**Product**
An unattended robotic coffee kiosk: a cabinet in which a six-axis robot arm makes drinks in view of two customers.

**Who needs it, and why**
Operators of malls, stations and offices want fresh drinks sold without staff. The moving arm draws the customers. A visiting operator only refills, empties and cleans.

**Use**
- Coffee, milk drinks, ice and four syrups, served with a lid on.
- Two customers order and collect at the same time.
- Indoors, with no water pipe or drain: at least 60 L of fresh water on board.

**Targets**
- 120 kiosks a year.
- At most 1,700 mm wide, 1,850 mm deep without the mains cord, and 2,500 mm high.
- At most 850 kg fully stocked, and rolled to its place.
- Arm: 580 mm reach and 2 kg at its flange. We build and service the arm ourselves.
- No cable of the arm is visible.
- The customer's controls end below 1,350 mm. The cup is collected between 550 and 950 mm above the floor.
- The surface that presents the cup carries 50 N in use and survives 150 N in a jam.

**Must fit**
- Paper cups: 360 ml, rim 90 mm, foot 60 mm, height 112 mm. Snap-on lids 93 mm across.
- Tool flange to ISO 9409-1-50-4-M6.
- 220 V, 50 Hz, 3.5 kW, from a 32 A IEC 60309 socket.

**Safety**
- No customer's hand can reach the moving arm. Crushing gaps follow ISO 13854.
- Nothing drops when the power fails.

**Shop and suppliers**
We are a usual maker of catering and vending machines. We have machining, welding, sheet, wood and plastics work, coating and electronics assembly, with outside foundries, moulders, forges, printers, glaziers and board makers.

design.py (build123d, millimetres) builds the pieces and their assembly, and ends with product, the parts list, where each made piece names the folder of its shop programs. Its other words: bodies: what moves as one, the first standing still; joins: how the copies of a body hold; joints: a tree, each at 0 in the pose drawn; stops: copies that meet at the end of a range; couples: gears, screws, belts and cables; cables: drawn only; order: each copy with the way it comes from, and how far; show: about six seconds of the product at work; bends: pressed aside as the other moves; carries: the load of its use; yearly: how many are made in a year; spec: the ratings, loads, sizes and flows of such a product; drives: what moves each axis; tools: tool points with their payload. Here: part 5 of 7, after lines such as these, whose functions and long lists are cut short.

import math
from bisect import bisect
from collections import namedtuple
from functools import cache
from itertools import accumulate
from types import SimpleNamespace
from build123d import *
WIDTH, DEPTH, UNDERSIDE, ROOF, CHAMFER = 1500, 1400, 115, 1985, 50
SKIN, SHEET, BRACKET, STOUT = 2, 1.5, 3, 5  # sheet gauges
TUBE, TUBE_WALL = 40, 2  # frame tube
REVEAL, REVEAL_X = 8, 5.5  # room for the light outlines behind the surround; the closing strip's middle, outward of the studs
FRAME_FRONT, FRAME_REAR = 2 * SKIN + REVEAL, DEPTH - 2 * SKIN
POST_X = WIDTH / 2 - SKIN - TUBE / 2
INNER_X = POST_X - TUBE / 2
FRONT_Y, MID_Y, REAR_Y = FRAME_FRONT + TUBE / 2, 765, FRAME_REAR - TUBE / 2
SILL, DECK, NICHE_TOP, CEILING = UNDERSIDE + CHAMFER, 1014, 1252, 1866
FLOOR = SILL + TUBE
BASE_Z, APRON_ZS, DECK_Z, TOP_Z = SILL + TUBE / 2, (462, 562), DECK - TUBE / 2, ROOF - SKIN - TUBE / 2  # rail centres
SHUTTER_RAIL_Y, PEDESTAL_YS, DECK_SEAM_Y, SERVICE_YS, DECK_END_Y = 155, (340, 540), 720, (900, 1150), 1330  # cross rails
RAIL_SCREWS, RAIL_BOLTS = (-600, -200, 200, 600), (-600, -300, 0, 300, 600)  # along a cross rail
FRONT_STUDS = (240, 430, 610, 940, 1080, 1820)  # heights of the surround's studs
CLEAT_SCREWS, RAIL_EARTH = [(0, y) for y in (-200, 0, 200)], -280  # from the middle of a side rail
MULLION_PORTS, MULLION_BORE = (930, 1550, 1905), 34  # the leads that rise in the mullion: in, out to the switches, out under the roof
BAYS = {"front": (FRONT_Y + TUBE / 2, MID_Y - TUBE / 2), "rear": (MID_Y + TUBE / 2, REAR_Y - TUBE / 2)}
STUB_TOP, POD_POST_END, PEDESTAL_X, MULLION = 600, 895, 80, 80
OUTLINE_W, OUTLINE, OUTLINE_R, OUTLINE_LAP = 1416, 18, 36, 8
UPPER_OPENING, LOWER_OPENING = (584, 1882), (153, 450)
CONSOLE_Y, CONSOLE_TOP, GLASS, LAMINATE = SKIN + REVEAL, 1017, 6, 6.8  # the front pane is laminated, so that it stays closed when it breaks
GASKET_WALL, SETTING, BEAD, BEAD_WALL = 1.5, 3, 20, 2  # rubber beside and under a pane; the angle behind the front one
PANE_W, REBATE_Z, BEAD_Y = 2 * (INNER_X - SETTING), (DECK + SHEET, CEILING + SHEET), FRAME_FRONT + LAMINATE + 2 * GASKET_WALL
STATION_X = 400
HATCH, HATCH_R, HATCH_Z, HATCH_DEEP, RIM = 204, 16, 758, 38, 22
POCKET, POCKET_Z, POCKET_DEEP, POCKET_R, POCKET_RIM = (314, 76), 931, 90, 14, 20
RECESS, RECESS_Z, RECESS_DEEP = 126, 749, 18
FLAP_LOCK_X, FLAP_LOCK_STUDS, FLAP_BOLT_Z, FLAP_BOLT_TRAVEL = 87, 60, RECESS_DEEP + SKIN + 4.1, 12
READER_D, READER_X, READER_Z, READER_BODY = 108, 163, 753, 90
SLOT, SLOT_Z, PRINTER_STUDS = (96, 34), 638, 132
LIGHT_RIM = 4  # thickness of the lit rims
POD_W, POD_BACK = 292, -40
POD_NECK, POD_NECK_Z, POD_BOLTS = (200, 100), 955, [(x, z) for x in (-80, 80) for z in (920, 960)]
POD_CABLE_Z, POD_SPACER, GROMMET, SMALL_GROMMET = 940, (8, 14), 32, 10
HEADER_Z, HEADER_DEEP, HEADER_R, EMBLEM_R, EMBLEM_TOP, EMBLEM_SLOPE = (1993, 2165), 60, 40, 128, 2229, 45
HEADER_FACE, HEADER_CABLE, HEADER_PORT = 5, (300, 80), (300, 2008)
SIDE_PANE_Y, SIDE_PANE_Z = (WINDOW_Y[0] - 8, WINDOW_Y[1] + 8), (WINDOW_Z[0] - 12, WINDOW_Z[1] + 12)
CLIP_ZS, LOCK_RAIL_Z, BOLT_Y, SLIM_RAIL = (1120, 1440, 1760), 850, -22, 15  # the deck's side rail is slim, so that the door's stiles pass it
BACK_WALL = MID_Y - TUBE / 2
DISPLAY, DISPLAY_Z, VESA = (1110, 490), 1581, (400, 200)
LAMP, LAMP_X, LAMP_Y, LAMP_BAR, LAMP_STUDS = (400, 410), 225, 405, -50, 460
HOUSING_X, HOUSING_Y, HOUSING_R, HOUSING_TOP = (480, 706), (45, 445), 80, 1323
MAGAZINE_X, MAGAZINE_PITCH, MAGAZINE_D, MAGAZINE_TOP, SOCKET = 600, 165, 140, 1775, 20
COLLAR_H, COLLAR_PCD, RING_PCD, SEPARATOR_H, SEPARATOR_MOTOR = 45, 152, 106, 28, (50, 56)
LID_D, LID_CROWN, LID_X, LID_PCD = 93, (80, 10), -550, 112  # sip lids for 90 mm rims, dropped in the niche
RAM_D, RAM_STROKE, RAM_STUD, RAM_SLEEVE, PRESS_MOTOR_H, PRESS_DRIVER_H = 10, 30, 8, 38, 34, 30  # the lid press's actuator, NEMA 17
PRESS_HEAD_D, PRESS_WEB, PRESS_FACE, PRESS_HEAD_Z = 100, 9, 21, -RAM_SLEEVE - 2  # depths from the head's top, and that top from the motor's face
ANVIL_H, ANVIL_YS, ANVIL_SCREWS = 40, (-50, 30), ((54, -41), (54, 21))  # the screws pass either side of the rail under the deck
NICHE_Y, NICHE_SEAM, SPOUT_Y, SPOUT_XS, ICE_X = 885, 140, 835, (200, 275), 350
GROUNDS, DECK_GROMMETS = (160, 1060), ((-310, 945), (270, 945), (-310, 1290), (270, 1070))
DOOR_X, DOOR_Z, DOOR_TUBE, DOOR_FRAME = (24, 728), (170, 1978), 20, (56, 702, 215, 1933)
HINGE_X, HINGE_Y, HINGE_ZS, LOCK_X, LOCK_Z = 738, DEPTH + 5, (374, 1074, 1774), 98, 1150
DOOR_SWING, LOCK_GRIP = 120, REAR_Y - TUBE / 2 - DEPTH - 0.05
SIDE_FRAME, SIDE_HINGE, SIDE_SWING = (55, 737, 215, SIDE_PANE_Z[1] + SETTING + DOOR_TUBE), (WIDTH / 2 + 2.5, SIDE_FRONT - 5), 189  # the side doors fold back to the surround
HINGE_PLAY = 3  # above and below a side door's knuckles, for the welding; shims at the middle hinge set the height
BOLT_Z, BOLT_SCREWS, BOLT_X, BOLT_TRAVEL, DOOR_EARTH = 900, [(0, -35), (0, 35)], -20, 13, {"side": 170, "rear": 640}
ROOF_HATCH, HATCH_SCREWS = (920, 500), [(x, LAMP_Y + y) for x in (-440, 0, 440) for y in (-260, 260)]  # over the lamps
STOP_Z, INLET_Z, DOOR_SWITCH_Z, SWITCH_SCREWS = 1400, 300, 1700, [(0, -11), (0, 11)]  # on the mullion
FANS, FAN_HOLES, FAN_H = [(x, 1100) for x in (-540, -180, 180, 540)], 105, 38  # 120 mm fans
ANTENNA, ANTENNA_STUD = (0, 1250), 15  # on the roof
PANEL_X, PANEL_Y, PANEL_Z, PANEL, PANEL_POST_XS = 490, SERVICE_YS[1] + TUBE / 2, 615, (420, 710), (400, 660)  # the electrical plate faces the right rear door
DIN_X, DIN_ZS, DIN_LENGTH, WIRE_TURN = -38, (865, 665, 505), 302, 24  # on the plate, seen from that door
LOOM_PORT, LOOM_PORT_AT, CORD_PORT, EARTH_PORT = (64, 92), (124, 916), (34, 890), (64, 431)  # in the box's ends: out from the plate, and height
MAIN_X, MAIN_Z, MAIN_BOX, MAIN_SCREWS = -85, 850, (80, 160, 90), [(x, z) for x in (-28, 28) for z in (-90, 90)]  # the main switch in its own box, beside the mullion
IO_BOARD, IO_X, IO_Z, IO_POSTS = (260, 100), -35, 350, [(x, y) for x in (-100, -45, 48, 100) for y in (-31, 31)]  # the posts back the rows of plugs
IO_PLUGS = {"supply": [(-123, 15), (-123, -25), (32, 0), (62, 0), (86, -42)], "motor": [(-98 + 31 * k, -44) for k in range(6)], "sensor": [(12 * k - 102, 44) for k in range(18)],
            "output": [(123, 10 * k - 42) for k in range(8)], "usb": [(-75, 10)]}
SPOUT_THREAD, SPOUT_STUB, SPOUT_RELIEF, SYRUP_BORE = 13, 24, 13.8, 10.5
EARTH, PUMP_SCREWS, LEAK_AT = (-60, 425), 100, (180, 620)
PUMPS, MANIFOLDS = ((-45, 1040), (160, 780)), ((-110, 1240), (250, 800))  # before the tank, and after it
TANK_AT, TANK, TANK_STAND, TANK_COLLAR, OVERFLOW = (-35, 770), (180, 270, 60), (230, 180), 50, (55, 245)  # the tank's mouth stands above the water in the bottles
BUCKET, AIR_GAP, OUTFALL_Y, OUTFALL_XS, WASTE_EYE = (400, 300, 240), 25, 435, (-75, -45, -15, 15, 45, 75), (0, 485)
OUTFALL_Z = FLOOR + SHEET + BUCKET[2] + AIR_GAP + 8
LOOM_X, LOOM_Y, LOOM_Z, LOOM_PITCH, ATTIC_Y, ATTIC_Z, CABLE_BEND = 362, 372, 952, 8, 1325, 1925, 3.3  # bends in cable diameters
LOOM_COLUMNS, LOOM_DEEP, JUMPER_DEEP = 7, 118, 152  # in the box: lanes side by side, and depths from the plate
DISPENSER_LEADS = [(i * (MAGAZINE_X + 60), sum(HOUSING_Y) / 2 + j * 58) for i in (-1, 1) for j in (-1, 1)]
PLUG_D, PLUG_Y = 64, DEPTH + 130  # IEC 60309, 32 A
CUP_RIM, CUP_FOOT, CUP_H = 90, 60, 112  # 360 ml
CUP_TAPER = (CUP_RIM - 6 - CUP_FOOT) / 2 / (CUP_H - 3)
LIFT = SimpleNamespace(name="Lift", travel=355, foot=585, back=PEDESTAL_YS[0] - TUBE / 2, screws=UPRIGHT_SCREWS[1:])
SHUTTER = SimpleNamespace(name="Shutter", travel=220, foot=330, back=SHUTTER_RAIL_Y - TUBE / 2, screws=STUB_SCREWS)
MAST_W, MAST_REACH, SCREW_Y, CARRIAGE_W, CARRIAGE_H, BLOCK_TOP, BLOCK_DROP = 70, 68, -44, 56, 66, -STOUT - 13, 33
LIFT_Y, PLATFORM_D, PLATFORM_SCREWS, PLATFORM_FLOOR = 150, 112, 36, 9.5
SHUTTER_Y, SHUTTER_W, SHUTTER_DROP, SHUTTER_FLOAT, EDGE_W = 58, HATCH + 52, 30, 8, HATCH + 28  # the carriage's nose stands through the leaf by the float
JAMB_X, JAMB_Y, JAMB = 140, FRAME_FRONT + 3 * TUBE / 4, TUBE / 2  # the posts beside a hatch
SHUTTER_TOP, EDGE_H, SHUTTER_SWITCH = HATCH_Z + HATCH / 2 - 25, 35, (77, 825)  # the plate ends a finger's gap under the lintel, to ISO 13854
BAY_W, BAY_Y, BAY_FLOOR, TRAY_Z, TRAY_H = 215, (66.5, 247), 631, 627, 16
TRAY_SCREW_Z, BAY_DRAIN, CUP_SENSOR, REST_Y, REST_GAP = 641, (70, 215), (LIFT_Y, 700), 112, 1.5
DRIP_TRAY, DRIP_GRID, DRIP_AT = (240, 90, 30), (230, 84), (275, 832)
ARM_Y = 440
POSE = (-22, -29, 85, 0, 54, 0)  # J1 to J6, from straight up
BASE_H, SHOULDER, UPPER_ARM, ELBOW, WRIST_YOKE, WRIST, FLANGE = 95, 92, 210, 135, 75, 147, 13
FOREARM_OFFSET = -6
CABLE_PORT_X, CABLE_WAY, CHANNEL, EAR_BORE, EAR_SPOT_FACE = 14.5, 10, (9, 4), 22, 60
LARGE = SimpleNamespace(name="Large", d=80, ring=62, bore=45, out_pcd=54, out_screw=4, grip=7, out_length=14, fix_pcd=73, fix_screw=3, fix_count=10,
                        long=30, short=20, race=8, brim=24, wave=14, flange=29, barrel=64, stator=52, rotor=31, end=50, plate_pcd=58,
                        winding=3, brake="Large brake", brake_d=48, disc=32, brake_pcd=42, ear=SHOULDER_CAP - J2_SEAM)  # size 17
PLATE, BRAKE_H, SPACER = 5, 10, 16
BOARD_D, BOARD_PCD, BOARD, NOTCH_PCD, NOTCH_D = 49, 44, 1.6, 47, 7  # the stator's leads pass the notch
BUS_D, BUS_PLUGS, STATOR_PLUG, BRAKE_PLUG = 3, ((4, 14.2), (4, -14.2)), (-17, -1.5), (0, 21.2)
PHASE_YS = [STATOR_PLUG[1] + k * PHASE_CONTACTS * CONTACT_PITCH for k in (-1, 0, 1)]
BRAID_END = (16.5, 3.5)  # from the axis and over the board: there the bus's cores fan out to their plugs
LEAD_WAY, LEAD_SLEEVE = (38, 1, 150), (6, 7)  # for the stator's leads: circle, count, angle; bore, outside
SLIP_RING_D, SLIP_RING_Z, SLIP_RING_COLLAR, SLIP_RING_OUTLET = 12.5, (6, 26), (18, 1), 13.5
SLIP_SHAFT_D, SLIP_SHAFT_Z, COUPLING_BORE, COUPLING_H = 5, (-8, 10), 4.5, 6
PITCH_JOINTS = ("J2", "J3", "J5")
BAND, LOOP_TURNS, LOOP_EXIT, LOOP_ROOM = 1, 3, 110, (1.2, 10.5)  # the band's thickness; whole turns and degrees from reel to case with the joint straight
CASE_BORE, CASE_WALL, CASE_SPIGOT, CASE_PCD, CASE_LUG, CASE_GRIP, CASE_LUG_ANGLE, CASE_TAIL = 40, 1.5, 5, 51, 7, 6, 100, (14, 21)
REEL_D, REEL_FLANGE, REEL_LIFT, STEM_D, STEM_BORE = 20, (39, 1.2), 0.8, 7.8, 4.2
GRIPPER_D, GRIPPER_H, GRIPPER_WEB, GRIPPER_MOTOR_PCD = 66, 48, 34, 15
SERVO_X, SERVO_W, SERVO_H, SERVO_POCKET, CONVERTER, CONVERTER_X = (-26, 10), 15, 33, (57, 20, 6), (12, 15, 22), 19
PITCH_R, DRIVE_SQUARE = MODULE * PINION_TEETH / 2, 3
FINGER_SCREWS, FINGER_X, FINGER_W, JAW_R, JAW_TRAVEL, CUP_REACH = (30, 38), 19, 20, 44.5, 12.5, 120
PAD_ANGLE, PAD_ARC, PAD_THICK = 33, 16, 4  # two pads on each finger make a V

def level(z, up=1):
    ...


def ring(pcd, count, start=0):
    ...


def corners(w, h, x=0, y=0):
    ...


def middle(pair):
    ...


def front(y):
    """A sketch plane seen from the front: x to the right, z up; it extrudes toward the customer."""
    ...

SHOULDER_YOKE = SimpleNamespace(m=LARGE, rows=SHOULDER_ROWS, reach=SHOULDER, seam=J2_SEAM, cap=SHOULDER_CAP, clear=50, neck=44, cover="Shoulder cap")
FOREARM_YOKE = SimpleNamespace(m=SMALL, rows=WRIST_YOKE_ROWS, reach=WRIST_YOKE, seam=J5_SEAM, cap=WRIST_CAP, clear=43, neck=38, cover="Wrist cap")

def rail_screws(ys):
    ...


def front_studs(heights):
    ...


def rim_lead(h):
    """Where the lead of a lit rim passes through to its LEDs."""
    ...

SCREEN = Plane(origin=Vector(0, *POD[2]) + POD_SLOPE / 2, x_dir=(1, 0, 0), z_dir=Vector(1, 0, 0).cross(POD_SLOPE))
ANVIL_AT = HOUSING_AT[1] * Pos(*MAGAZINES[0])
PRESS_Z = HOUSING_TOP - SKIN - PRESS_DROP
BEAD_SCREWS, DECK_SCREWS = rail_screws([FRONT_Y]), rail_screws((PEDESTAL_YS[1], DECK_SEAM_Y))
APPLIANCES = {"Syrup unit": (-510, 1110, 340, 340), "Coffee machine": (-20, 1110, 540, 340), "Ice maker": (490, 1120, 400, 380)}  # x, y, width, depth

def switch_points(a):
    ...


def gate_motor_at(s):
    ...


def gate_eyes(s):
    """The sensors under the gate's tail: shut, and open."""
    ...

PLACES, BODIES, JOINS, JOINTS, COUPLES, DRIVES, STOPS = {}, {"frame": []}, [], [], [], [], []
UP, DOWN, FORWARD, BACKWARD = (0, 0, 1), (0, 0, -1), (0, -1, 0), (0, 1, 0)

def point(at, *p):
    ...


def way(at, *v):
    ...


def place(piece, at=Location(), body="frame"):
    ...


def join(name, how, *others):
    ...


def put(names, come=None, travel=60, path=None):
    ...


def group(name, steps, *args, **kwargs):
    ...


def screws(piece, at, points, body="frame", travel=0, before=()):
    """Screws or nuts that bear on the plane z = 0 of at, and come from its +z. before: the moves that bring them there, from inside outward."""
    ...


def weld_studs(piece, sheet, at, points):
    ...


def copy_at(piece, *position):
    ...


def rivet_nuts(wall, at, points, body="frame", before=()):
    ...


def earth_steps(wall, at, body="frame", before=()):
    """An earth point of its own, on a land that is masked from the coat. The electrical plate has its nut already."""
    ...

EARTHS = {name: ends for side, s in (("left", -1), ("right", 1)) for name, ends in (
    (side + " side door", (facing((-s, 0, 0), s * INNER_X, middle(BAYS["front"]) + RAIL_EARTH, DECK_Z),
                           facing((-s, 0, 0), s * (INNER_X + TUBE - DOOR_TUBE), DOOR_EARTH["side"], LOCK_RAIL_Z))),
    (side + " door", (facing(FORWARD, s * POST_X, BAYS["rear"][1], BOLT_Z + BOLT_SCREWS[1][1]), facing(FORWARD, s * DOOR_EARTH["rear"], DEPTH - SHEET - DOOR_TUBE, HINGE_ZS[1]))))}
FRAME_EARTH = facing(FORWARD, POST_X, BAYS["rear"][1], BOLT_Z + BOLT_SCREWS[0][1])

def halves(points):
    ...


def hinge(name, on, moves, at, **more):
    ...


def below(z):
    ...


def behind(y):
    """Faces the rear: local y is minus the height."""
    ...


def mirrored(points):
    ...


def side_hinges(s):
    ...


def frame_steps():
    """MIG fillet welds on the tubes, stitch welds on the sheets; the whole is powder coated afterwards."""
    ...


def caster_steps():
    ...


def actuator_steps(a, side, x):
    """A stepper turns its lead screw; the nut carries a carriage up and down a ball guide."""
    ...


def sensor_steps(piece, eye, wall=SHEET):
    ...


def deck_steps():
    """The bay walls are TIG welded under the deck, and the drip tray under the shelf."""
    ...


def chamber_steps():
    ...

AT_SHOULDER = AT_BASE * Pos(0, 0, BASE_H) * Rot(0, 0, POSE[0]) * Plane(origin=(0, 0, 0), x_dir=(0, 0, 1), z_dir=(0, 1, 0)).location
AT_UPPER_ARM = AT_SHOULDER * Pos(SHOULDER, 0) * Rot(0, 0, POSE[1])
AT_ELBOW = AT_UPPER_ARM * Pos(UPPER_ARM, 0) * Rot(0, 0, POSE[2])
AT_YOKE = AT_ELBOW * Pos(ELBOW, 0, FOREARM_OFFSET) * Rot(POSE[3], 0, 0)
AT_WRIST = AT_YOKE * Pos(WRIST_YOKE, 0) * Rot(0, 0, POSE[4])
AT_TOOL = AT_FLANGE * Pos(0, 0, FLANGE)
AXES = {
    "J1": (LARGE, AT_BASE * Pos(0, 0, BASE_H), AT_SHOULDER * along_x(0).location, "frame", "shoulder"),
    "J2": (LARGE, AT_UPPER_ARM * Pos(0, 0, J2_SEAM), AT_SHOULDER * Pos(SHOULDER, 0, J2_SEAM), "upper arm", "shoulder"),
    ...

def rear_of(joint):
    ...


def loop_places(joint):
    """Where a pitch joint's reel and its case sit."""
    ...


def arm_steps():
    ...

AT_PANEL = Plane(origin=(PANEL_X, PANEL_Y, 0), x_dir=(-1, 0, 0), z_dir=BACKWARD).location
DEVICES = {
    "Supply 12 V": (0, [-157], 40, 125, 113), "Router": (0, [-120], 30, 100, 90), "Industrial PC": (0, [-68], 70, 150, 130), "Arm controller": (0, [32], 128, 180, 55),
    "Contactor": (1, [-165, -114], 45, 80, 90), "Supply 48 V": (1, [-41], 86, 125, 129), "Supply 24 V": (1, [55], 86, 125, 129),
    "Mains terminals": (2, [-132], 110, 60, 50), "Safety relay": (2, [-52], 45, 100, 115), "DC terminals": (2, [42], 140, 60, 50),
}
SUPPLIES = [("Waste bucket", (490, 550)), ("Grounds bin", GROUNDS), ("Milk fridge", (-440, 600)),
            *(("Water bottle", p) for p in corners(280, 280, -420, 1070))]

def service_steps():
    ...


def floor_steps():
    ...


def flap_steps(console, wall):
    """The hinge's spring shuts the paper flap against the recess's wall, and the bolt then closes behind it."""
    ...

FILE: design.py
def console_steps():
    console, face, back = place("Console", Pos(0, FRAME_FRONT)), Pos(0, CONSOLE_Y), Pos(0, FRAME_FRONT)
    steps = [put(console), put([join(place("Hatch throat", back * Pos(s * STATION_X, 0, HATCH_Z)), "weld", console) for s in (-1, 1)], BACKWARD)]
    pocket, recess = (join(place(piece, back * Pos(0, 0, z)), "weld", console) for piece, z in (("Pocket wall", POCKET_Z), ("Recess wall", RECESS_Z)))
    steps += [put([pocket, recess], BACKWARD), put(join(place("Pocket back", back * Pos(0, POCKET_DEEP, POCKET_Z)), "weld", pocket), BACKWARD)]
    printer = Pos(0, 0, SLOT_Z) * behind(FRAME_FRONT)
    steps += [weld_studs("Weld stud M4x10", console, printer, ring(PRINTER_STUDS, 2)), *flap_steps(console, recess), put(place("Receipt printer", back * Pos(0, 0, SLOT_Z)), BACKWARD),
              screws("Flange nut M4", printer * Pos(0, 0, 3), ring(PRINTER_STUDS, 2)), put(join(place("Receipt bezel", face * Pos(0, 0, SLOT_Z)), "glue", console), FORWARD),
              put([place("Panel grommet", Pos(s * STATION_X, 0, POD_CABLE_Z) * behind(CONSOLE_Y)) for s in (-1, 1)], BACKWARD, 10)]
    for name, x, z in (("Hatch", -STATION_X, HATCH_Z), ("Hatch", STATION_X, HATCH_Z), ("Pocket", 0, POCKET_Z)):
        rim = join(place(name + " light rim", face * Pos(x, 0, z)), "glue", console)
        tape = join(place(name + " LED tape", face * Pos(x, -LIGHT_RIM, z)), "glue", rim)
        steps += [put(rim, FORWARD), put(tape, FORWARD), put(join(place(name + " bezel", face * Pos(x, -LIGHT_RIM - 1, z)), "glue", tape), FORWARD)]
    for name, s in (("Card reader", -1), ("Code reader", 1)):
        at = Pos(s * READER_X, 0, READER_Z)
        steps += [put([place(piece, at * front(CONSOLE_Y).location) for piece in (name, name + " window")], FORWARD), screws("Ring nut M90", at * behind(FRAME_FRONT), [(0, 0)], travel=40)]
    return steps


def pod_steps():
    """Each pod is bolted through the console to two posts of the frame; the bolts are reached through the hatch."""
    steps = []
    for side, s in (("left", -1), ("right", 1)):
        at = Pos(s * STATION_X, 0)
        shell = place("Pod shell", at)
        wrap = join(place("Pod face", at), "weld", shell)
        nuts = [join(place("Clinch nut M6", at * front(POD_BACK - SKIN).location * Pos(*p)), "press", shell) for p in POD_BOLTS]
        steps += [*group(side + " pod", [put(shell), put(nuts, FORWARD), put(wrap, FORWARD, 200),
                                         put([join(place("Pod spacer", at * behind(0) * Pos(*p)), "weld", shell) for p in mirrored(POD_BOLTS)], BACKWARD),
                                         put(join(place("Pod neck", at * Pos(0, 0, POD_NECK_Z) * Rot(-90, 0, 0)), "weld", shell), BACKWARD),
                                         put(place("Panel grommet", at * Pos(0, 0, POD_CABLE_Z) * behind(POD_BACK - SKIN)), BACKWARD),
                                         put(join(place("Touch screen", at * SCREEN.location), "glue", wrap), tuple(SCREEN.z_dir))], FORWARD),
                  screws("Flange bolt M6x60", at * behind(FRAME_FRONT + TUBE_WALL), mirrored(POD_BOLTS), travel=115, before=[[0, 0, -180], [0, -400, 0]])
                  | {"aside": dict.fromkeys(BODIES[side + " shutter"], [0, 0, -SHUTTER.travel])}]
    return steps


def glazing_steps():
    """The front pane stands on the deck's rail in rubber channels. Two screwed beads hold it from behind, and the glazing frame laps it all round in front."""
    y, steps, gaskets = middle((FRAME_FRONT, BEAD_Y)), [], []
    pane = place("Front pane", Pos(0, y, middle(REBATE_Z)))
    for z, up in zip(REBATE_Z, (1, -1)):
        at = Pos(0, 0, z) * Rot(0, 90 - 90 * up, 0)
        bead = place("Glazing bead", at * Pos(0, BEAD_Y) * Plane.YZ.location)
        steps += [put(bead, path=[[0, 0, 10 * up], [0, -100, 0]]), screws("Tapping screw 4.2x13", at * Pos(0, 0, BEAD_WALL), BEAD_SCREWS, travel=40)]
        gaskets.append(put(join(place("Glazing gasket", at * Pos(0, y)), "glue", pane, bead), (0, 0, -up)))
    return [*steps, *group("window", [put(pane), *gaskets], FORWARD)]


def front_steps():
    """The front is built face down on its studs, and hung on the posts as one."""
    surround, back = place("Front surround", Pos(0, SKIN)), Pos(0, CONSOLE_Y)
    studs = mirrored(front_studs(FRONT_STUDS))
    steps = [put(surround), weld_studs("Weld stud M6x20", surround, behind(SKIN), studs)]
    for name in ("Upper", "Lower"):
        diffuser = join(place(name + " diffuser", back), "glue", surround)
        steps += [put(diffuser, BACKWARD), put(join(place(name + " LED tape", back), "glue", diffuser), BACKWARD)]
    box, frame = place("Light box back", Pos(0, FRAME_FRONT)), place("Glazing frame", Pos(0, FRAME_FRONT))
    steps += [put([place("Reveal strip", Pos(s * POST_X, SKIN + REVEAL / 2) * Rot(0, 0, 90 - 90 * s)) for s in (-1, 1)], BACKWARD, 70),
              *group("light box", [put(box), put(join(place("Picture panel", back), "glue", box), FORWARD)], BACKWARD, 70),
              put(frame, BACKWARD, 70),
              *group("console", console_steps(), BACKWARD, 70)]
    return [*group("front", steps, FORWARD, 70), *(screws("Flange nut M6", behind(FRAME_FRONT + TUBE_WALL), row, travel=55) for row in halves(studs)), *pod_steps()]


def skin_steps():
    """A rear side skin carries three spot-welded cleats, which are screwed to the side rails from inside."""
    steps = []
    for side, s in (("left", -1), ("right", 1)):
        panel = place("Rear side skin", Pos(s * (WIDTH - SKIN) / 2, 0))
        seats = [Pos(s * POST_X, middle(BAYS["rear"]), z) * Rot(0, 0, 90 - 90 * s) * Rot(180 * (z == TOP_Z), 0, 0) * Pos(0, 0, TUBE / 2) for z in (BASE_Z, DECK_Z, TOP_Z)]
        steps += [*group(side + " skin", [put(panel), put([join(place("Skin cleat", at), "weld", panel) for at in seats], (-s, 0, 0))], (s, 0, 0), 70),
                  *(screws("Tapping screw 4.2x9.5", at * Pos(0, 0, SHEET), CLEAT_SCREWS, before=[way(at, 0, 0, 400), [-100 * s, 0, 0], [0, 900, 0]]) for at in seats)]
    return steps

def side_door_steps():
    """The window panels open for cups, milk, waste and cleaning. The controller releases them once the arm has stopped.
    The pane stands on blocks in the door's frame, bedded in silicone against the skin, with clips behind it."""
    steps, (y0, y1, z0, z1), half, sill = [], SIDE_FRAME, DOOR_TUBE / 2, SIDE_PANE_Z[0] - SETTING
    for side, s in (("left", -1), ("right", 1)):
        door, bolt, inward, turn, x = side + " side door", side + " bolt", (-s, 0, 0), Rot(0, 90 - 90 * s, 0), s * (INNER_X + TUBE - half)
        leaf = place("Front side skin", Pos(s * (WIDTH - SKIN) / 2, 0), door)
        stiles = [join(place("Side door stile", Pos(x, y) * Rot(0, 0, -90 * s), door), "weld", leaf) for y in (y0 + half, y1 - half)]
        rails = [join(place("Side door rail", Plane((x, 0, z), (0, 0, s), BACKWARD).location, door), "weld", leaf, *stiles) for z in (z0 + half, LOCK_RAIL_Z, sill - half, z1 - half)]
        knuckles = [join(place("Side hinge door leaf", at, door), "weld", leaf) for at in side_hinges(s)]
        pins = [join(place("Side hinge pin", Pos(at.position)), "press", copy_at("Side hinge post leaf", *at.position)) for at in side_hinges(s)]
        at = Pos(s * POST_X, BACK_WALL, BOLT_Z) * turn
        tongue = join(place("Door tongue", at * Pos(0, y1 - DOOR_TUBE - BRACKET - BACK_WALL), door), "weld", stiles[1])
        lock = [place("Guard lock", at), place("Guard lock bolt", at * Pos(BOLT_X, 0) * behind(BOLT_Y - 15), bolt)]
        pane = join(place("Side pane", Pos(s * (INNER_X + TUBE), middle(SIDE_PANE_Y), middle(SIDE_PANE_Z)) * Rot(0, -90 * s, 0), door), "glue", leaf)
        blocks = [join(place("Setting block", Pos(s * (INNER_X + TUBE - GLASS), middle(SIDE_PANE_Y) + y, sill), door), "glue", rails[2]) for y in (-200, 200)]
        clips = [Plane((x - s * half, y, z), toward, inward).location for y, toward in ((y0 + half, BACKWARD), (y1 - half, FORWARD)) for z in CLIP_ZS]
        shims = [place("Hinge shim", Pos(side_hinges(s)[1].position) * level(-up * (20 + HINGE_PLAY), up).location) for up in (1, -1)]
        JOINTS.append({"name": bolt, "type": "slide", "on": "frame", "moves": bolt, "at": point(at, BOLT_X, BOLT_Y, 0), "axis": BACKWARD, "range": [0, BOLT_TRAVEL], "holds_by": lock})
        STOPS.extend({"joint": bolt, "at": end, "between": lock} for end in (0, BOLT_TRAVEL))
        hinge(door, "frame", door, Pos(s * SIDE_HINGE[0], SIDE_HINGE[1], HINGE_ZS[1]) * Rot(90 + 90 * s, 0, 0), range=[0, SIDE_SWING], after={bolt: BOLT_TRAVEL}, holds_by="hand")
        steps += [rivet_nuts(copy_at("Post", s * POST_X, MID_Y), at * front(0).location, BOLT_SCREWS),
                  *earth_steps(copy_at("Deck side rail", s * (INNER_X + SLIM_RAIL / 2), middle(BAYS["front"]), DECK_Z), EARTHS[door][0], before=[[0, 0, -200], [200 * s, 0, 0]]),
                  put(lock, path=[[0, -10, 0], [100 * s, 0, 0]]), screws("Button screw M4x12", at * front(-3).location, BOLT_SCREWS, travel=50, before=[[100 * s, 0, 0]]),
                  {"group": door, "steps": [put(leaf), put(stiles, inward), put(rails, inward), put(tongue, inward), put(knuckles, (s, 0, 0)),
                                            put(blocks, inward), put(pane, inward, 80), put([place("Glass clip", at, door) for at in clips], inward),
                                            put([place("Tapping screw 4.2x9.5", at * Pos(0, 0, BRACKET), door) for at in clips], inward, 15), *earth_steps(rails[1], EARTHS[door][1], door)]},
                  put("@" + door, (s, 0, 0), 80) | {"aside": {lock[1]: [0, BOLT_TRAVEL, 0]}}, put(shims, (s, 0, 0), 20), put(pins, UP, 85)]
    return steps


def roof_steps():
    fan_screws = [p for x, y in FANS for p in corners(FAN_HOLES, FAN_HOLES, x, y)]
    rim, studs = place("Header rim"), mirrored([(x, FRONT_Y) for x in RAIL_BOLTS])
    back = join(place("Header back", Pos(0, HEADER_DEEP)), "weld", rim)
    face = place("Header face", Pos(0, HEADER_FACE))
    seal = join(place("Header seal", Pos(0, HEADER_FACE)), "glue", face, rim)
    return [
        *group("roof", [put(place("Roof", Pos(0, 0, ROOF - SKIN))), put([place("Fan", Pos(*p, ROOF - SKIN)) for p in FANS], DOWN),
                        screws("Tapping screw 4.8x13", Pos(0, 0, ROOF), fan_screws), put(place("Roof grommet", Pos(*HEADER_CABLE, ROOF - SKIN)), UP, 10),
                        *sensor_steps("Antenna", Pos(*ANTENNA, ROOF), SKIN)], UP),
        screws("Tapping screw 4.2x9.5", Pos(0, 0, ROOF), rail_screws((MID_Y, REAR_Y))),
        put(place("Roof hatch", Pos(0, 0, ROOF)), UP), screws("Tapping screw 4.2x9.5", Pos(0, 0, ROOF + SHEET), HATCH_SCREWS),
        put(place("Header plinth", Pos(0, 0, ROOF)), UP),
        *group("header", [put(rim), put(back, BACKWARD), weld_studs("Weld stud M6x20", rim, below(HEADER_Z[0]), studs),
                          put(place("Small grommet", Pos(HEADER_PORT[0], 0, HEADER_PORT[1]) * behind(HEADER_DEEP - SHEET)), BACKWARD, 10),
                          put(join(place("Header LED board", Pos(0, 0, middle(HEADER_Z)) * front(HEADER_DEEP - SHEET).location), "glue", back), FORWARD, 80),
                          *group("header face", [put(face), put(seal, BACKWARD)], FORWARD)], UP, 70),
        screws("Flange nut M6", below(TOP_Z + TUBE / 2 - TUBE_WALL), studs, travel=55, before=[[100, 0, 0]]),
    ]


def door_steps():
    steps = []
    for side, s in (("left", -1), ("right", 1)):
        door, cam = side + " door", side + " lock"
        turn = Rot(0, 0, 90 - 90 * s)
        leaf, inside = place("Door skin", Pos(0, DEPTH - SHEET / 2) * turn, door), Pos(0, DEPTH - SHEET - DOOR_TUBE / 2) * turn
        stiles = [join(place("Door stile", inside * Pos(x, 0), door), "weld", leaf) for x in (DOOR_FRAME[0] + DOOR_TUBE / 2, DOOR_FRAME[1] - DOOR_TUBE / 2)]
        rails = [join(place("Door rail", Plane(point(inside, 0, 0, z), (0, 0, -s), (s, 0, 0)).location, door), "weld", leaf, *stiles)
                 for z in (DOOR_FRAME[2] + DOOR_TUBE / 2, HINGE_ZS[1], DOOR_FRAME[3] - DOOR_TUBE / 2)]
        post = copy_at("Post", s * POST_X, REAR_Y)
        pins = [Pos(s * HINGE_X, HINGE_Y, z) * Rot(0, 90 - 90 * s, 0) for z in HINGE_ZS]
        hinges = [[join(place("Hinge door leaf", at, door), "weld", stiles[1]), join(place("Hinge post leaf", at), "weld", post)] for at in pins]
        lock = Pos(s * LOCK_X, 0, LOCK_Z) * behind(DEPTH) * turn
        hinge(door, "frame", door, Pos(s * HINGE_X, HINGE_Y, HINGE_ZS[1]) * Rot(90 + 90 * s, 0, 0), range=[0, DOOR_SWING], after={cam: 90}, holds_by="hand")
        barrel = [place("Lock body", lock, door), place("Lock core", lock, cam)]
        hinge(cam, door, cam, lock, range=[0, 90], holds_by=barrel)
        steps += group(door, [put(leaf), put(stiles, FORWARD), put(rails, FORWARD), *(put(pair, BACKWARD) for pair in hinges),
                              *earth_steps(rails[1], EARTHS[door][1], door), put(barrel, BACKWARD), screws("Ring nut M22", lock * below(-SHEET), [(0, 0)], door, 60),
                              put(place("Lock cam", lock, cam), FORWARD, 20), screws("Button screw M4x8", lock * below(LOCK_GRIP - 3), [(0, 0)], cam, 20)], path=[[14 * s, 0, 0], [0, 80, 0]])
        steps[-1]["turn"] = {"at": [s * MULLION / 2, REAR_Y - TUBE / 2, LOCK_Z], "axis": [0, 0, s], "angle": 2}  # the cam hooks behind the mullion first
    return steps


# Machine screws go in with medium threadlocker, except at the earth points; those in the joint modules are class 12.9. Glue is retaining
# compound in the joint modules, and structural silicone or foam tape under glass, acrylic and screens. Dowels, lead screw bushes, lip seals
# and clinch nuts carry their interference as sold, and are drawn at the nominal size
ORDER = [
    *frame_steps(), *caster_steps(),
    *(step for side, s in (("left", -1), ("right", 1)) for step in actuator_steps(LIFT, side, s * STATION_X)),
    *deck_steps(), *chamber_steps(), *arm_steps(),
    put(join(place("Cup", Pos(STATION_X, LIFT_Y, DECK + SHEET), "right lift"), "rests", "Platform-2"), UP),
    *glazing_steps(), *front_steps(), *skin_steps(), *service_steps(), *floor_steps(), *side_door_steps(), *roof_steps(), *door_steps(),
    put(place("Mains plug", Pos(0, 0, PLUG_D / 2) * behind(PLUG_Y)), UP),
]


# ---------------------------------------------------------------- cables and hoses

POWER, SIGNAL, PROTECTIVE, HOSE = "black rubber", "grey rubber", "green rubber", "white rubber"
CORES = ("red rubber", "blue rubber", "brown rubber")
LANES, TERMINALS = [], []


def cable(d, finish, *route):
    """Straight runs and round bends through points, or through (body, point) pairs."""
    bodies, at = zip(*((p[0], Vector(p[1])) if len(p) == 2 else ("frame", Vector(p)) for p in route))
    ways = [(b - a).normalized() for a, b in zip(at, at[1:])]
    through = [(bodies[0], at[0], ways[0])]
    for body, p, a, b in zip(bodies[1:], at[1:], ways, ways[1:]):
        half, r = math.radians(a.get_angle(b)) / 2, CABLE_BEND * d
        if half > 0.1:
            through += [(body, p - a * (r * math.tan(half)), a), (body, p + (b - a).normalized() * (r / math.cos(half) - r), (a + b).normalized()), (body, p + b * (r * math.tan(half)), b)]
        else:
            through += [(body, p - a * d, a), (body, p + b * d, b)]
    through.append((bodies[-1], at[-1], ways[-1]))
    return {"d": d, "finish": finish, "through": [[body, [round(v, 2) for v in p], [round(v, 4) for v in u]] for body, p, u in through]}


def over_board(joint, y, z):
    return AXES[joint][3], point(rear_of(joint), 0, y, SPACER + BOARD + z)


def bus_plug(joint, k):
    return over_board(joint, math.copysign(BRAID_END[0], BUS_PLUGS[k][1]), BRAID_END[1])


def slip_shaft(joint):
    return AXES[joint][4], over_board(joint, 0, SLIP_SHAFT_Z[0])[1]


def into_case(joint):
    return [(AXES[joint][4], point(loop_places(joint)[1], (CASE_BORE - BAND) / 2, CASE_TAIL[1] + out, middle(LOOP_ROOM))) for out in (12, 0)]


def inside(body, at, *points):
    return [(body, point(at, x, 0, z)) for x, z in points]


def over_yoke(y, body, at, lower, upper):
    return cable(BUS_D, POWER, slip_shaft(lower), *inside(body, at, (CABLE_PORT_X, 0), (CABLE_PORT_X, y.cap + middle(LOOP_ROOM))), *into_case(upper))


def service_loop(joint):
    """The band, from the reel's bore through its slit, outward in a spiral, and through the case's tail."""
    (reel_at, case_at), (*_, fixed, output), z = loop_places(joint), AXES[joint], middle(LOOP_ROOM)
    inner, outer, count = (REEL_D + BAND) / 2, (CASE_BORE - BAND) / 2, 12 * LOOP_TURNS
    sweep = 360 * LOOP_TURNS + LOOP_EXIT - POSE[list(AXES).index(joint)]
    slit = [(fixed, reel_at * Pos(REEL_D / 4, 0) * Rot(0, 0, angle) * Pos(inner - REEL_D / 4, 0)) for angle in range(-180, 0, 45)]
    spiral = [(fixed if 2 * k < count else output, reel_at * Rot(0, 0, sweep * k / count) * Pos(inner + (outer - inner) * k / count, 0)) for k in range(count + 1)]
    spots = [*slit, *spiral, (output, case_at * Pos(outer, CASE_TAIL[1]))]
    return {"d": BAND, "finish": POWER, "through": [[body, point(at, 0, 0, z), way(at, 0, 1, 0)] for body, at in spots]}


def arm_cables():
    """The bus is ten loose cores in a braided sleeve, and no joint twists it. In a service loop the same cores lie side by side, laminated into a band 8.4 wide.
    They are threaded with bare crimped contacts, which are then latched into the plugs' housings."""
    runs = [
        *(cable(BUS_D, POWER, *(over_board(j, -y, SLIP_RING_OUTLET) for y in (SLIP_RING_D / 2, BRAID_END[0])), bus_plug(j, 1)) for j in AXES if j not in PITCH_JOINTS),
        *(service_loop(j) for j in PITCH_JOINTS),
        *(cable(BUS_D, POWER, (AXES[j][3], point(loop_places(j)[0], 0, 0, middle(LOOP_ROOM))), over_board(j, 0, 9), bus_plug(j, 0)) for j in PITCH_JOINTS),  # down the reel's stem
        over_yoke(SHOULDER_YOKE, "shoulder", AT_SHOULDER, "J1", "J2"),
        cable(BUS_D, POWER, bus_plug("J2", 1), *inside("upper arm", AT_UPPER_ARM, (36, -70), (88, -26), (112, 14), (134, 34)), *into_case("J3")),
        cable(BUS_D, POWER, bus_plug("J3", 1), *inside("elbow", AT_ELBOW, (29, -62), (52, -36)), bus_plug("J4", 0)),
        over_yoke(FOREARM_YOKE, "forearm", AT_YOKE, "J4", "J5"),
        cable(BUS_D, POWER, bus_plug("J5", 1), *inside("wrist", AT_WRIST, (30, -41), (60, -22)), bus_plug("J6", 0)),
        cable(BUS_D, POWER, slip_shaft("J6"), *inside("hand", AT_TOOL, (0, -4), (CONVERTER_X, 1), (CONVERTER_X, GRIPPER_WEB - CONVERTER[2]))),
        *(cable(1.3, finish, *inside("hand", AT_TOOL, *((x, GRIPPER_WEB - 18 + 2 * k) for x in (CONVERTER_X - CONVERTER[0] / 2, SERVO_X[1]))))
          for k, finish in enumerate((*CORES, SIGNAL))),  # 12 V and CAN to the servo
    ]
    for joint, (m, *_, body, _) in AXES.items():
        rear, top = rear_of(joint), SPACER + BOARD
        hole = rear * Rot(0, 0, LEAD_WAY[2])
        runs += [cable(1.3, finish, (body, point(hole, 17, side, -PLATE - 2)), (body, point(hole, 21.4, side, 4)), (body, point(hole, 22, side, top + 3)),
                       *((body, point(rear, *p)) for p in ((-7 - side, 13 - side, top + 3.5), (-7 - side, y, top + 1), (STATOR_PLUG[0] + 4.2, y, top + 1))))
                 for side, y, finish in zip((-1.4, 0, 1.4), PHASE_YS, CORES)]
        runs += [cable(0.9, finish, *((body, point(rear, x, y + side, z)) for x, y, z in ((9, 16.2, 4), (9, 20.5, BRAKE_H), (BRAKE_PLUG[0] + 2.5, BRAKE_PLUG[1], SPACER - 1.4))[m is LARGE:]))
                 for side, finish in zip((-0.6, 0.6), CORES)]
    return runs


def terminal(name, side=-1, copy=0):
    """The next free terminal under (-1) or on top of (1) a unit on the rails, and the point at which its lead turns."""
    rail, places, w, h, deep = DEVICES[name]
    row, column = divmod(TERMINALS.count((name, side, copy)), w // 10)
    TERMINALS.append((name, side, copy))
    turn = max(unit[3] for unit in DEVICES.values() if unit[0] == rail) / 2 + WIRE_TURN
    return [point(AT_PANEL, places[copy] - w / 2 + 7 + 9 * column, DIN_ZS[rail] + side * out, SKIN + 0.45 * deep - 12 * row) for out in (h / 2, turn)]


def io_plug(kind, k, along=0):
    x, y = IO_PLUGS[kind][k]
    return [point(AT_PANEL, IO_X + x + along, IO_Z + y, SKIN + SPACER + BOARD + 6)]


def jumper(d, finish, a, b):
    """Along the gap between two rows, and to another gap by the next free lane up the box's right side."""
    if abs(a[-1][2] - b[-1][2]) > 1:
        x, y = PANEL_X + PANEL[0] / 2 - 10, PANEL_Y + JUMPER_DEEP - 6 * LANES.count("side")
        LANES.append("side")
        a, b = ([*end, *[(end[0][0], y, end[0][2])] * (len(end) == 1), (x, y, end[-1][2])] for end in (a, b))
    return cable(d, finish, *a, *b[::-1])


def lane(source, loom):
    """From a terminal along the gap between the rows, and up the box's left side to the next free lane of the "front" or the "rear" loom."""
    row, column = divmod(LANES.count(loom), LOOM_COLUMNS)
    LANES.append(loom)
    out, drop = (-row, row) if loom == "front" else (row + 1, column)
    x, y, z, (start, _, height) = LOOM_X - LOOM_PITCH * column, PANEL_Y + LOOM_DEEP + LOOM_PITCH * out, LOOM_Z - LOOM_PITCH * drop, source[-1]
    return [*source, *[(start, y, height)] * (len(source) == 1), (x, y, height), (x, y, z)], x, y, z


def forward(d, finish, source, *tail):
    """Out through the plate, along the hangers under the deck's rails, across between the pedestal's legs, and on until it is in plumb with the tail's first point."""
    head, x, _, z = lane(source, "front")
    y = LOOM_Y + LOOM_X - x
    turns = [(x, y, z), (tail[0][0], y, z), (*tail[0][:2], z), tail[0]]
    return cable(d, finish, *head, (x, PEDESTAL_YS[1], z), *(p for p, q in zip(turns, turns[1:]) if math.dist(p, q) > 7 * d), *tail)


def upward(d, finish, source, port, *tail):
    """Out through the box's left end and up inside the mullion, past the stop button, so that both doorways stay clear."""
    dx, dz = (ring(8, 3) + ring(MULLION_BORE - 10, 10))[LANES.count("mullion")]
    LANES.append("mullion")
    (head, _, y, _), within, low, high = lane(source, "rear"), REAR_Y + 4 + 0.7 * dz, MULLION_PORTS[0] + dz, MULLION_PORTS[port] - dz
    return cable(d, finish, *head, (dx, y, low), (dx, within, low), (dx + math.copysign(20, dx), within, STOP_Z), (dx, within, high), (dx, tail[0][1], high), *tail)


def overhead(d, source, x, y, *tail):
    return upward(d, POWER, source, 2, (x, ATTIC_Y, ATTIC_Z), (x, y, ATTIC_Z), *tail)


def into_appliance(name, grommet, slot, z):
    """Up through one of the shelf's grommets, and into the appliance's side."""
    (x, y), (dx, dy), (centre, _, wide, _) = DECK_GROMMETS[grommet], ring(13, 4, 45)[slot], APPLIANCES[name]
    return [(x + dx, y + dy, z), (centre + math.copysign(wide / 2, x - centre), y + (35 if grommet < 2 else -35), z)]


def to_appliance(d, finish, source, *entry):
    tail = into_appliance(*entry)
    near = tail[0][0] > 0
    head, x, y, z = lane(source, "front" if near else "rear")
    return cable(d, finish, *head, (x, PANEL_Y - TUBE, z) if near else (MAIN_X, y, z), (*tail[0][:2], z), *tail)


def to_lid_dispenser(d, finish, source, slot):
    """Up through the syrup unit's grommet, forward beside that unit, and along the niche's back to the gear motor."""
    (head, _, y, z), (up, _) = lane(source, "rear"), into_appliance("Syrup unit", 2, slot, NICHE_TOP - 10 * slot)
    motor_y = SPOUT_Y + MAGAZINE_D / 2 + 10
    return cable(d, finish, *head, (MAIN_X, y, z), (*up[:2], z), up, (up[0], motor_y, up[2]), (LID_X + SEPARATOR_MOTOR[1] / 2, motor_y, up[2]))


def panel_cables():
    y, z, wall, inside = PANEL_Y + CORD_PORT[0], CORD_PORT[1], PANEL_X - PANEL[0] / 2, DEPTH - 105
    feeds, lug = [terminal("Mains terminals", 1) for _ in range(3)], [point(AT_PANEL, EARTH[0] - x, EARTH[1], SKIN + 2) for x in (25, 5)]
    return [
        cable(12.5, POWER, (0, PLUG_Y, PLUG_D / 2), (0, DEPTH + 70, PLUG_D / 2), (0, DEPTH + 70, INLET_Z), (0, inside, INLET_Z), (0, inside, 480),
              (MAIN_X, y, 680), (MAIN_X, y, MAIN_Z - MAIN_BOX[1] / 2 - 20)),
        cable(12.5, POWER, (MAIN_X + MAIN_BOX[0] / 2 + 20, y, z), (wall, y, z)),
        *(cable(4, finish, (wall, y + dy, z + dz), (wall + 26 + dz, y + dy, z + dz), (wall + 26 + dz, y + dy, feed[1][2]), *feed[::-1])  # the cord's cores
          for finish, feed, (dy, dz) in zip((*CORES[1:], PROTECTIVE), feeds, ring(5, 3))),
        cable(4, PROTECTIVE, *terminal("Mains terminals"), *lug),
        *(jumper(6, POWER, terminal("Mains terminals", 1), terminal(f"Supply {volts} V")) for volts in (48, 24, 12)),
        jumper(6, POWER, terminal("Supply 48 V", 1), terminal("Contactor", 1)), jumper(6, POWER, terminal("Contactor"), terminal("Contactor", -1, 1)),  # the contactors' first poles
        jumper(6, POWER, terminal("Contactor", 1, 1), terminal("Arm controller")),
        *(jumper(5, POWER, terminal("DC terminals", 1), terminal(unit)) for unit in ("Supply 24 V", "Supply 12 V", "Industrial PC", "Router")),
        jumper(4, POWER, io_plug("supply", 4), terminal("Contactor")), jumper(4, POWER, terminal("Contactor", 1), terminal("Contactor", 1, 1)),  # their second poles
        jumper(4, POWER, terminal("Contactor", -1, 1), io_plug("supply", 4, 4)),
        jumper(4, POWER, terminal("DC terminals", 1), terminal("Safety relay", 1)),
        *(jumper(3, finish, terminal("Safety relay", 1), terminal("Contactor", -1, k)) for k in (0, 1) for finish in (POWER, SIGNAL)),  # coils and mirror contacts
        jumper(5, POWER, terminal("DC terminals"), io_plug("supply", 0)),
        *(jumper(4, POWER, terminal("Safety relay"), io_plug("supply", k)) for k in (1, 2, 3)),
        *(jumper(4, SIGNAL, terminal("Industrial PC"), end) for end in (io_plug("usb", 0), terminal("Router"), terminal("Arm controller"), terminal("Safety relay", 1))),
        jumper(3, POWER, terminal("Contactor", -1, 1), terminal("DC terminals", 1)),  # to the lid press's fuse
    ]

def station_cables(k, s):
    x = s * STATION_X
    screen, rim_z = Pos(x, 0) * SCREEN.location, HATCH_Z + rim_lead(HATCH)[1]
    shutter, edge, switch = ("left", "right")[k] + " shutter", (x + s * (EDGE_W / 2 - 6), SHUTTER_Y - BRACKET - 1.5), x - BAY_W / 2 - 7
    runs = [*(forward(d, finish, terminal(unit), (s * 281 + dx, 36 + dy, POD_POST_END - 17), (x + dx, 36 + dy, POD_POST_END - 17), (x + dx, 36 + dy, POD_CABLE_Z),
                      (x + dx, POD_BACK - 30, POD_CABLE_Z), point(screen, 3 * dx, -80, -14))  # touch and power
              for d, finish, unit, dx, dy in ((6, SIGNAL, "Industrial PC", 0, 0), (4, SIGNAL, "Industrial PC", -7, -7), (4, POWER, "DC terminals", 7, 7))),
            *(forward(3, SIGNAL, source, point(eye, 0, 0, -30)) for source, eye in zip((terminal("Safety relay"), io_plug("sensor", 12 + k)), gate_eyes(s))),
            forward(5, POWER, io_plug("motor", 2 + k), point(gate_motor_at(s), 110, 0, -23), point(gate_motor_at(s), 78, 0, -23)),
            forward(3, SIGNAL, terminal("Safety relay"), (switch, SHUTTER_SWITCH[0] + 45, SHUTTER_SWITCH[1]), (switch, SHUTTER_SWITCH[0] + 13, SHUTTER_SWITCH[1])),
            forward(3, SIGNAL, terminal("Safety relay"), (x + s * 190, JAMB_Y, 420), (x + s * 70, JAMB_Y, 420), (x + s * 70, JAMB_Y, 490),
                    (shutter, (*edge, 600)), (shutter, (*edge, SHUTTER_TOP - 8))),  # a coiled lead, then taped up the leaf
            forward(3, POWER, terminal("DC terminals"), (s * 235, 26, rim_z), (x, 26, rim_z), (x, CONSOLE_Y - LIGHT_RIM, rim_z)),
            *(forward(3, finish, source, *((x + w * out, FRAME_FRONT + 8, HATCH_Z) for out in (JAMB_X + 20, JAMB_X - 22)), (x + w * (JAMB_X - 22), JAMB_Y - JAMB / 2, HATCH_Z))
              for w, finish, source in ((1, SIGNAL, io_plug("sensor", 8 + k)), (-1, POWER, terminal("DC terminals")))),  # the light grid
            forward(3, SIGNAL, io_plug("sensor", 10 + k), (x - 215, *CUP_SENSOR), (x - BAY_W / 2 + SHEET - 30, *CUP_SENSOR)),
            *(forward(4, finish, source, (s * (POST_X - back), BACK_WALL - 20, BOLT_Z - low), (s * (POST_X - 42), BACK_WALL - 20, BOLT_Z - low))
              for finish, source, back, low in ((POWER, io_plug("output", 5 + k), 60, 30), (SIGNAL, terminal("Safety relay"), 75, 42))),
            forward(4, SIGNAL, terminal("Industrial PC"), (s * READER_X, 140, READER_Z), (s * READER_X, CONSOLE_Y + 30, READER_Z))]
    for j, a in enumerate((LIFT, SHUTTER)):
        drop, motor = x + 150 + 24 * j, (a.back + SCREW_Y, a.foot - 30)
        runs.append(forward(5, POWER, io_plug("motor", 4 - 4 * j + k), (drop, *motor), (x + 21, *motor)))
        runs += [forward(3, SIGNAL, io_plug("sensor", 4 * k + 2 * j + i), (drop + 8 + 8 * i, a.back - 9, a.foot + z), (x + side + 6, a.back - 9, a.foot + z))
                 for i, (side, z) in enumerate(switch_points(a))]
    return runs


def field_cables():
    floor, pocket_z, light_y, spots = FLOOR + SHEET, POCKET_Z + rim_lead(POCKET[1])[1], SKIN + REVEAL / 2, dict(SUPPLIES)
    upper, lower, first = UPPER_OPENING[0] - OUTLINE_LAP - 2, LOWER_OPENING[1] + OUTLINE_LAP + 2, bus_plug("J1", 0)[1]
    press_y, driver_z = ANVIL_AT.position.Y, PRESS_Z + PRESS_MOTOR_H + PRESS_DRIVER_H / 2
    return [
        forward(BUS_D, POWER, terminal("Arm controller"), first), *station_cables(0, -1), *station_cables(1, 1),
        *(forward(5, finish, terminal(unit), (x, 180, SLOT_Z), (x, FRAME_FRONT + 120, SLOT_Z)) for x, finish, unit in ((20, SIGNAL, "Industrial PC"), (35, POWER, "DC terminals"))),
        forward(3, POWER, terminal("DC terminals"), (0, 140, pocket_z), (0, CONSOLE_Y - LIGHT_RIM, pocket_z)),
        *(forward(3, finish, source, (x, 220, RECESS_Z + z), (FLAP_LOCK_X, 220, RECESS_Z + z), (FLAP_LOCK_X, FRAME_FRONT + FLAP_BOLT_Z + 8, RECESS_Z + z))
          for x, z, finish, source in ((52, 12, POWER, io_plug("output", 7)), (45, -12, SIGNAL, terminal("Safety relay")))),
        *(forward(3, POWER, terminal("DC terminals"), (x, 200, z + rise), (x, light_y, z + rise), (x, light_y, z)) for x, z, rise in ((-20, upper, -50), (-30, lower, 40))),
        *(forward(4, POWER, io_plug("output", k), (*p, HOUSING_TOP - SKIN - COLLAR_H - SEPARATOR_H)) for k, p in enumerate(DISPENSER_LEADS[:2])),
        *(forward(4, finish, terminal(unit, side), (x, y, driver_z + dz), (x, press_y + dy, driver_z + dz), (MAGAZINE_X + 21, press_y + dy, driver_z + dz))  # the lid press
          for (x, y), (finish, unit, side, dy, dz) in zip(DISPENSER_LEADS[2:], ((SIGNAL, "Industrial PC", -1, -8, 6), (POWER, "DC terminals", 1, 8, -6)))),
        *(forward(5, POWER, io_plug("output", 3 + k), (x, y + 70, floor + 72)) for k, (x, y) in enumerate(PUMPS)),
        *(forward(3, SIGNAL, io_plug("sensor", k), end)
          for k, end in enumerate(((*LEAK_AT, floor + 12), (TANK_AT[0] - 22, TANK_AT[1], floor + TANK_STAND[1] + TANK[1]), (STATION_X, WASTE_EYE[1], OUTFALL_Z + 30)), 15)),
        forward(7, POWER, terminal("Mains terminals"), (spots["Milk fridge"][0] + 170, spots["Milk fridge"][1] - 80, floor + 480)),
        *(to_appliance(d, finish, terminal(unit), name, grommet, slots[k], DECK + 80 + 40 * k)
          for name, grommet, slots in (("Syrup unit", 2, (0, 3)), ("Coffee machine", 3, (0, 3)), ("Ice maker", 3, (1, 2)))
          for k, (d, finish, unit) in enumerate(((7, POWER, "Mains terminals"), (4, SIGNAL, "Industrial PC")))),
        *(overhead(6, terminal(unit), x, BACK_WALL + 90, (x, BACK_WALL + 90, DISPLAY_Z), (x, BACK_WALL + TUBE, DISPLAY_Z)) for x, unit in ((100, "Mains terminals"), (130, "Industrial PC"))),
        upward(5, POWER, terminal("Router"), 2, (*ANTENNA, ROOF - ANTENNA_STUD)),  # coax
        *(overhead(4, terminal("DC terminals"), s * LAMP_X, LAMP_Y, (s * LAMP_X, LAMP_Y, CEILING + SHEET + 10)) for s in (-1, 1)),
        *(overhead(3, terminal("DC terminals"), x + 10, y, (x + 10, y, ROOF - SKIN - FAN_H)) for x, y in FANS),
        overhead(4, terminal("DC terminals"), *HEADER_CABLE, (*HEADER_CABLE, HEADER_PORT[1]),
                 *((HEADER_PORT[0], y, HEADER_PORT[1] + z) for y, z in ((28, 0), (28, 36), (HEADER_DEEP - SHEET - 4, 36)))),
        upward(5, SIGNAL, terminal("Safety relay"), 1, (0, FRAME_REAR - 76, STOP_Z), (0, FRAME_REAR - 56, STOP_Z)),
        *(upward(4, SIGNAL, terminal("Safety relay"), 1, (s * (MULLION / 2 + 7), REAR_Y - 45, DOOR_SWITCH_Z + 5 * s), (s * (MULLION / 2 + 7), REAR_Y - 13, DOOR_SWITCH_Z + 5 * s)) for s in (-1, 1)),
        to_lid_dispenser(4, POWER, io_plug("output", 2), 1), to_lid_dispenser(3, SIGNAL, io_plug("sensor", 14), 2),
    ]


def earth_leads():
    """The frame has its own lead; each door has a strap, with a hanging loop that lets it open."""
    feed, lug, y, z = terminal("Mains terminals"), point(FRAME_EARTH, 5, 0, 2), PANEL_Y + EARTH_PORT[0], EARTH_PORT[1]
    runs = [cable(4, PROTECTIVE, *feed, (feed[-1][0], y, z), (POST_X, y, z), (*lug[:2], z), lug)]
    for door, ends in EARTHS.items():
        a, b = (point(at, 5, 0, 1.6) for at in ends)
        runs.append(cable(3, PROTECTIVE, a, point(ends[0], 40, 0, 22), point(ends[0], a[2] - 760, 0, 22), (door, (*b[:2], 765)), (door, b)))
    return runs


def hoses():
    """The first pump fills the open tank from the bottles, as its level switch asks. Its hose ends in the tank's cap, in the air and 100 above
    the water in a full bottle, so that nothing can siphon; the overflow lies under it. The second draws from the tank, and keeps the push-fit lines to
    the coffee machine and the ice maker under pressure. Each syrup has its own tube to the cup. All drains end in the air, above the waste bucket's rim.
    The 7 x 11 silicone hoses are stretched over 8 mm stubs, and carry no pressure."""
    floor, stub, spots = FLOOR + SHEET, NICHE_TOP - SHEET + SPOUT_STUB, dict(SUPPLIES)
    (mx, my), (sx, sy, *_), syrup_top = spots["Milk fridge"], APPLIANCES["Syrup unit"], DECK + SHEET + 220
    foot = floor + TANK_STAND[1]
    tank = [(TANK_AT[0], TANK_AT[1] + y, foot + z) for y, z in ((6, TANK[1] - 8), (-6, 12))]
    suction, pressure = ([(x, y + dy, floor + 24) for dy in range(-32, 33, 16)] for x, y in MANIFOLDS)
    filling, feeding = ([(x, y + dy, floor + 85) for dy in (-35, -65)] for x, y in PUMPS)

    def over(d, start, z, *tail):
        return cable(d, HOSE, start, (*start[:2], z), (*tail[0][:2], z), *tail)

    def drain(k, *head):
        return cable(11, HOSE, *head, *((STATION_X + OUTFALL_XS[k], OUTFALL_Y, z) for z in (OUTFALL_Z + 42, floor + BUCKET[2] + AIR_GAP)))

    wastes = [into_appliance(name, grommet, 2, DECK + 60)[::-1] for grommet, name in enumerate(("Coffee machine", "Ice maker"))]
    left, right = ([(s * STATION_X + BAY_DRAIN[0], BAY_DRAIN[1], TRAY_Z - drop) for drop in (12, 62)] for s in (-1, 1))
    return [
        *(over(6, (*p, floor + 12), 740 + 10 * k, suction[k + 1]) for k, p in enumerate(p for name, p in SUPPLIES if name == "Water bottle")),
        over(6, suction[0], 380, filling[0]), over(6, filling[1], 690, tank[0]), over(6, tank[1], 690, feeding[0]), over(6, feeding[1], 380, pressure[0]),
        over(6, pressure[1], 865, *into_appliance("Coffee machine", 0, 3, DECK + 100)), over(6, pressure[2], 875, *into_appliance("Ice maker", 1, 3, DECK + 100)),
        over(6, (mx + 100, my + 80, floor + 480), 820, *into_appliance("Coffee machine", 0, 1, DECK + 130)),
        cable(11, HOSE, (SPOUT_XS[0], 910, DECK + 370), (SPOUT_XS[0], SPOUT_Y, DECK + 370), (SPOUT_XS[0], SPOUT_Y, stub - 10)),
        *(over(5, (sx + x, sy + y, syrup_top - 48), syrup_top + 260, (sx + x / 6, sy + y / 6, syrup_top)) for x, y in corners(150, 150)),
        *(cable(4, HOSE, (x, sy - 140, syrup_top), *((*p, stub + 20 + 6 * k) for p in ((x, sy - 140), (x, NICHE_Y + 30), (SPOUT_XS[1] + dx, NICHE_Y + 30), (SPOUT_XS[1] + dx, SPOUT_Y + dy))),
                (SPOUT_XS[1] + dx, SPOUT_Y + dy, NICHE_TOP - 34)) for k, (dx, dy) in enumerate(ring(6, 4, 45)) for x in [sx + 150 - 10 * k]),
        drain(0, *left, (left[0][0], OUTFALL_Y, TRAY_Z - 73)), drain(5, *right), drain(4, (*DRIP_AT, DECK - DRIP_TRAY[2] - 12), (*DRIP_AT, 800)),
        *(drain(2 + k, *run, (*run[1][:2], 900)) for k, run in enumerate(wastes)),
        drain(1, *((TANK_AT[0] + OVERFLOW[0] + x, TANK_AT[1], foot + OVERFLOW[1]) for x in (-12, 25))),
    ]


CABLES = [*panel_cables(), *field_cables(), *earth_leads(), *arm_cables(), *hoses()]


# ---------------------------------------------------------------- one drink

def reach(seconds, x, y, z, **more):
    """The move that brings the middle of the jaws to a place, with the cup level. The arm always swings round by the front."""
    out = math.sqrt(x ** 2 + (y - ARM_Y) ** 2 - FOREARM_OFFSET ** 2)
    wrist = (out - WRIST - FLANGE - CUP_REACH, z - DECK - BASE_H - SHOULDER)
    j1 = math.degrees(math.atan2(x, ARM_Y - y) - math.atan2(FOREARM_OFFSET, out)) - 90
    j3 = 2 * math.degrees(math.acos(math.hypot(*wrist) / (2 * UPPER_ARM)))
    j2 = math.degrees(math.atan2(*wrist)) - j3 / 2
    return {"move": {**{f"J{k + 1}": round(angle - POSE[k], 2) for k, angle in ((0, j1), (1, j2), (2, j3), (4, 90 - j2 - j3))}, **more}, "seconds": seconds}


GRIP_AT, SQUEEZE = 60, 0.8  # the jaws' height on the cup; how far pad and cup give on each side
HOLD = round(math.degrees((JAW_R - PAD_THICK + SQUEEZE - CUP_FOOT / 2 - CUP_TAPER * GRIP_AT) / math.cos(math.radians(PAD_ANGLE)) / PITCH_R))
ON_ANVIL = DECK + SHEET + ANVIL_H + GRIP_AT
UNDER_LIDS, SEATED = NICHE_TOP - SHEET - SEPARATOR_H - 3 - CUP_H + GRIP_AT, PRESS_Z + PRESS_HEAD_Z - PRESS_FACE - (ON_ANVIL - GRIP_AT + CUP_H + 0.5)
CUPS, LIDS = ((s * MAGAZINE_X, middle(HOUSING_Y) + MAGAZINE_PITCH / 2) for s in (-1, 1))
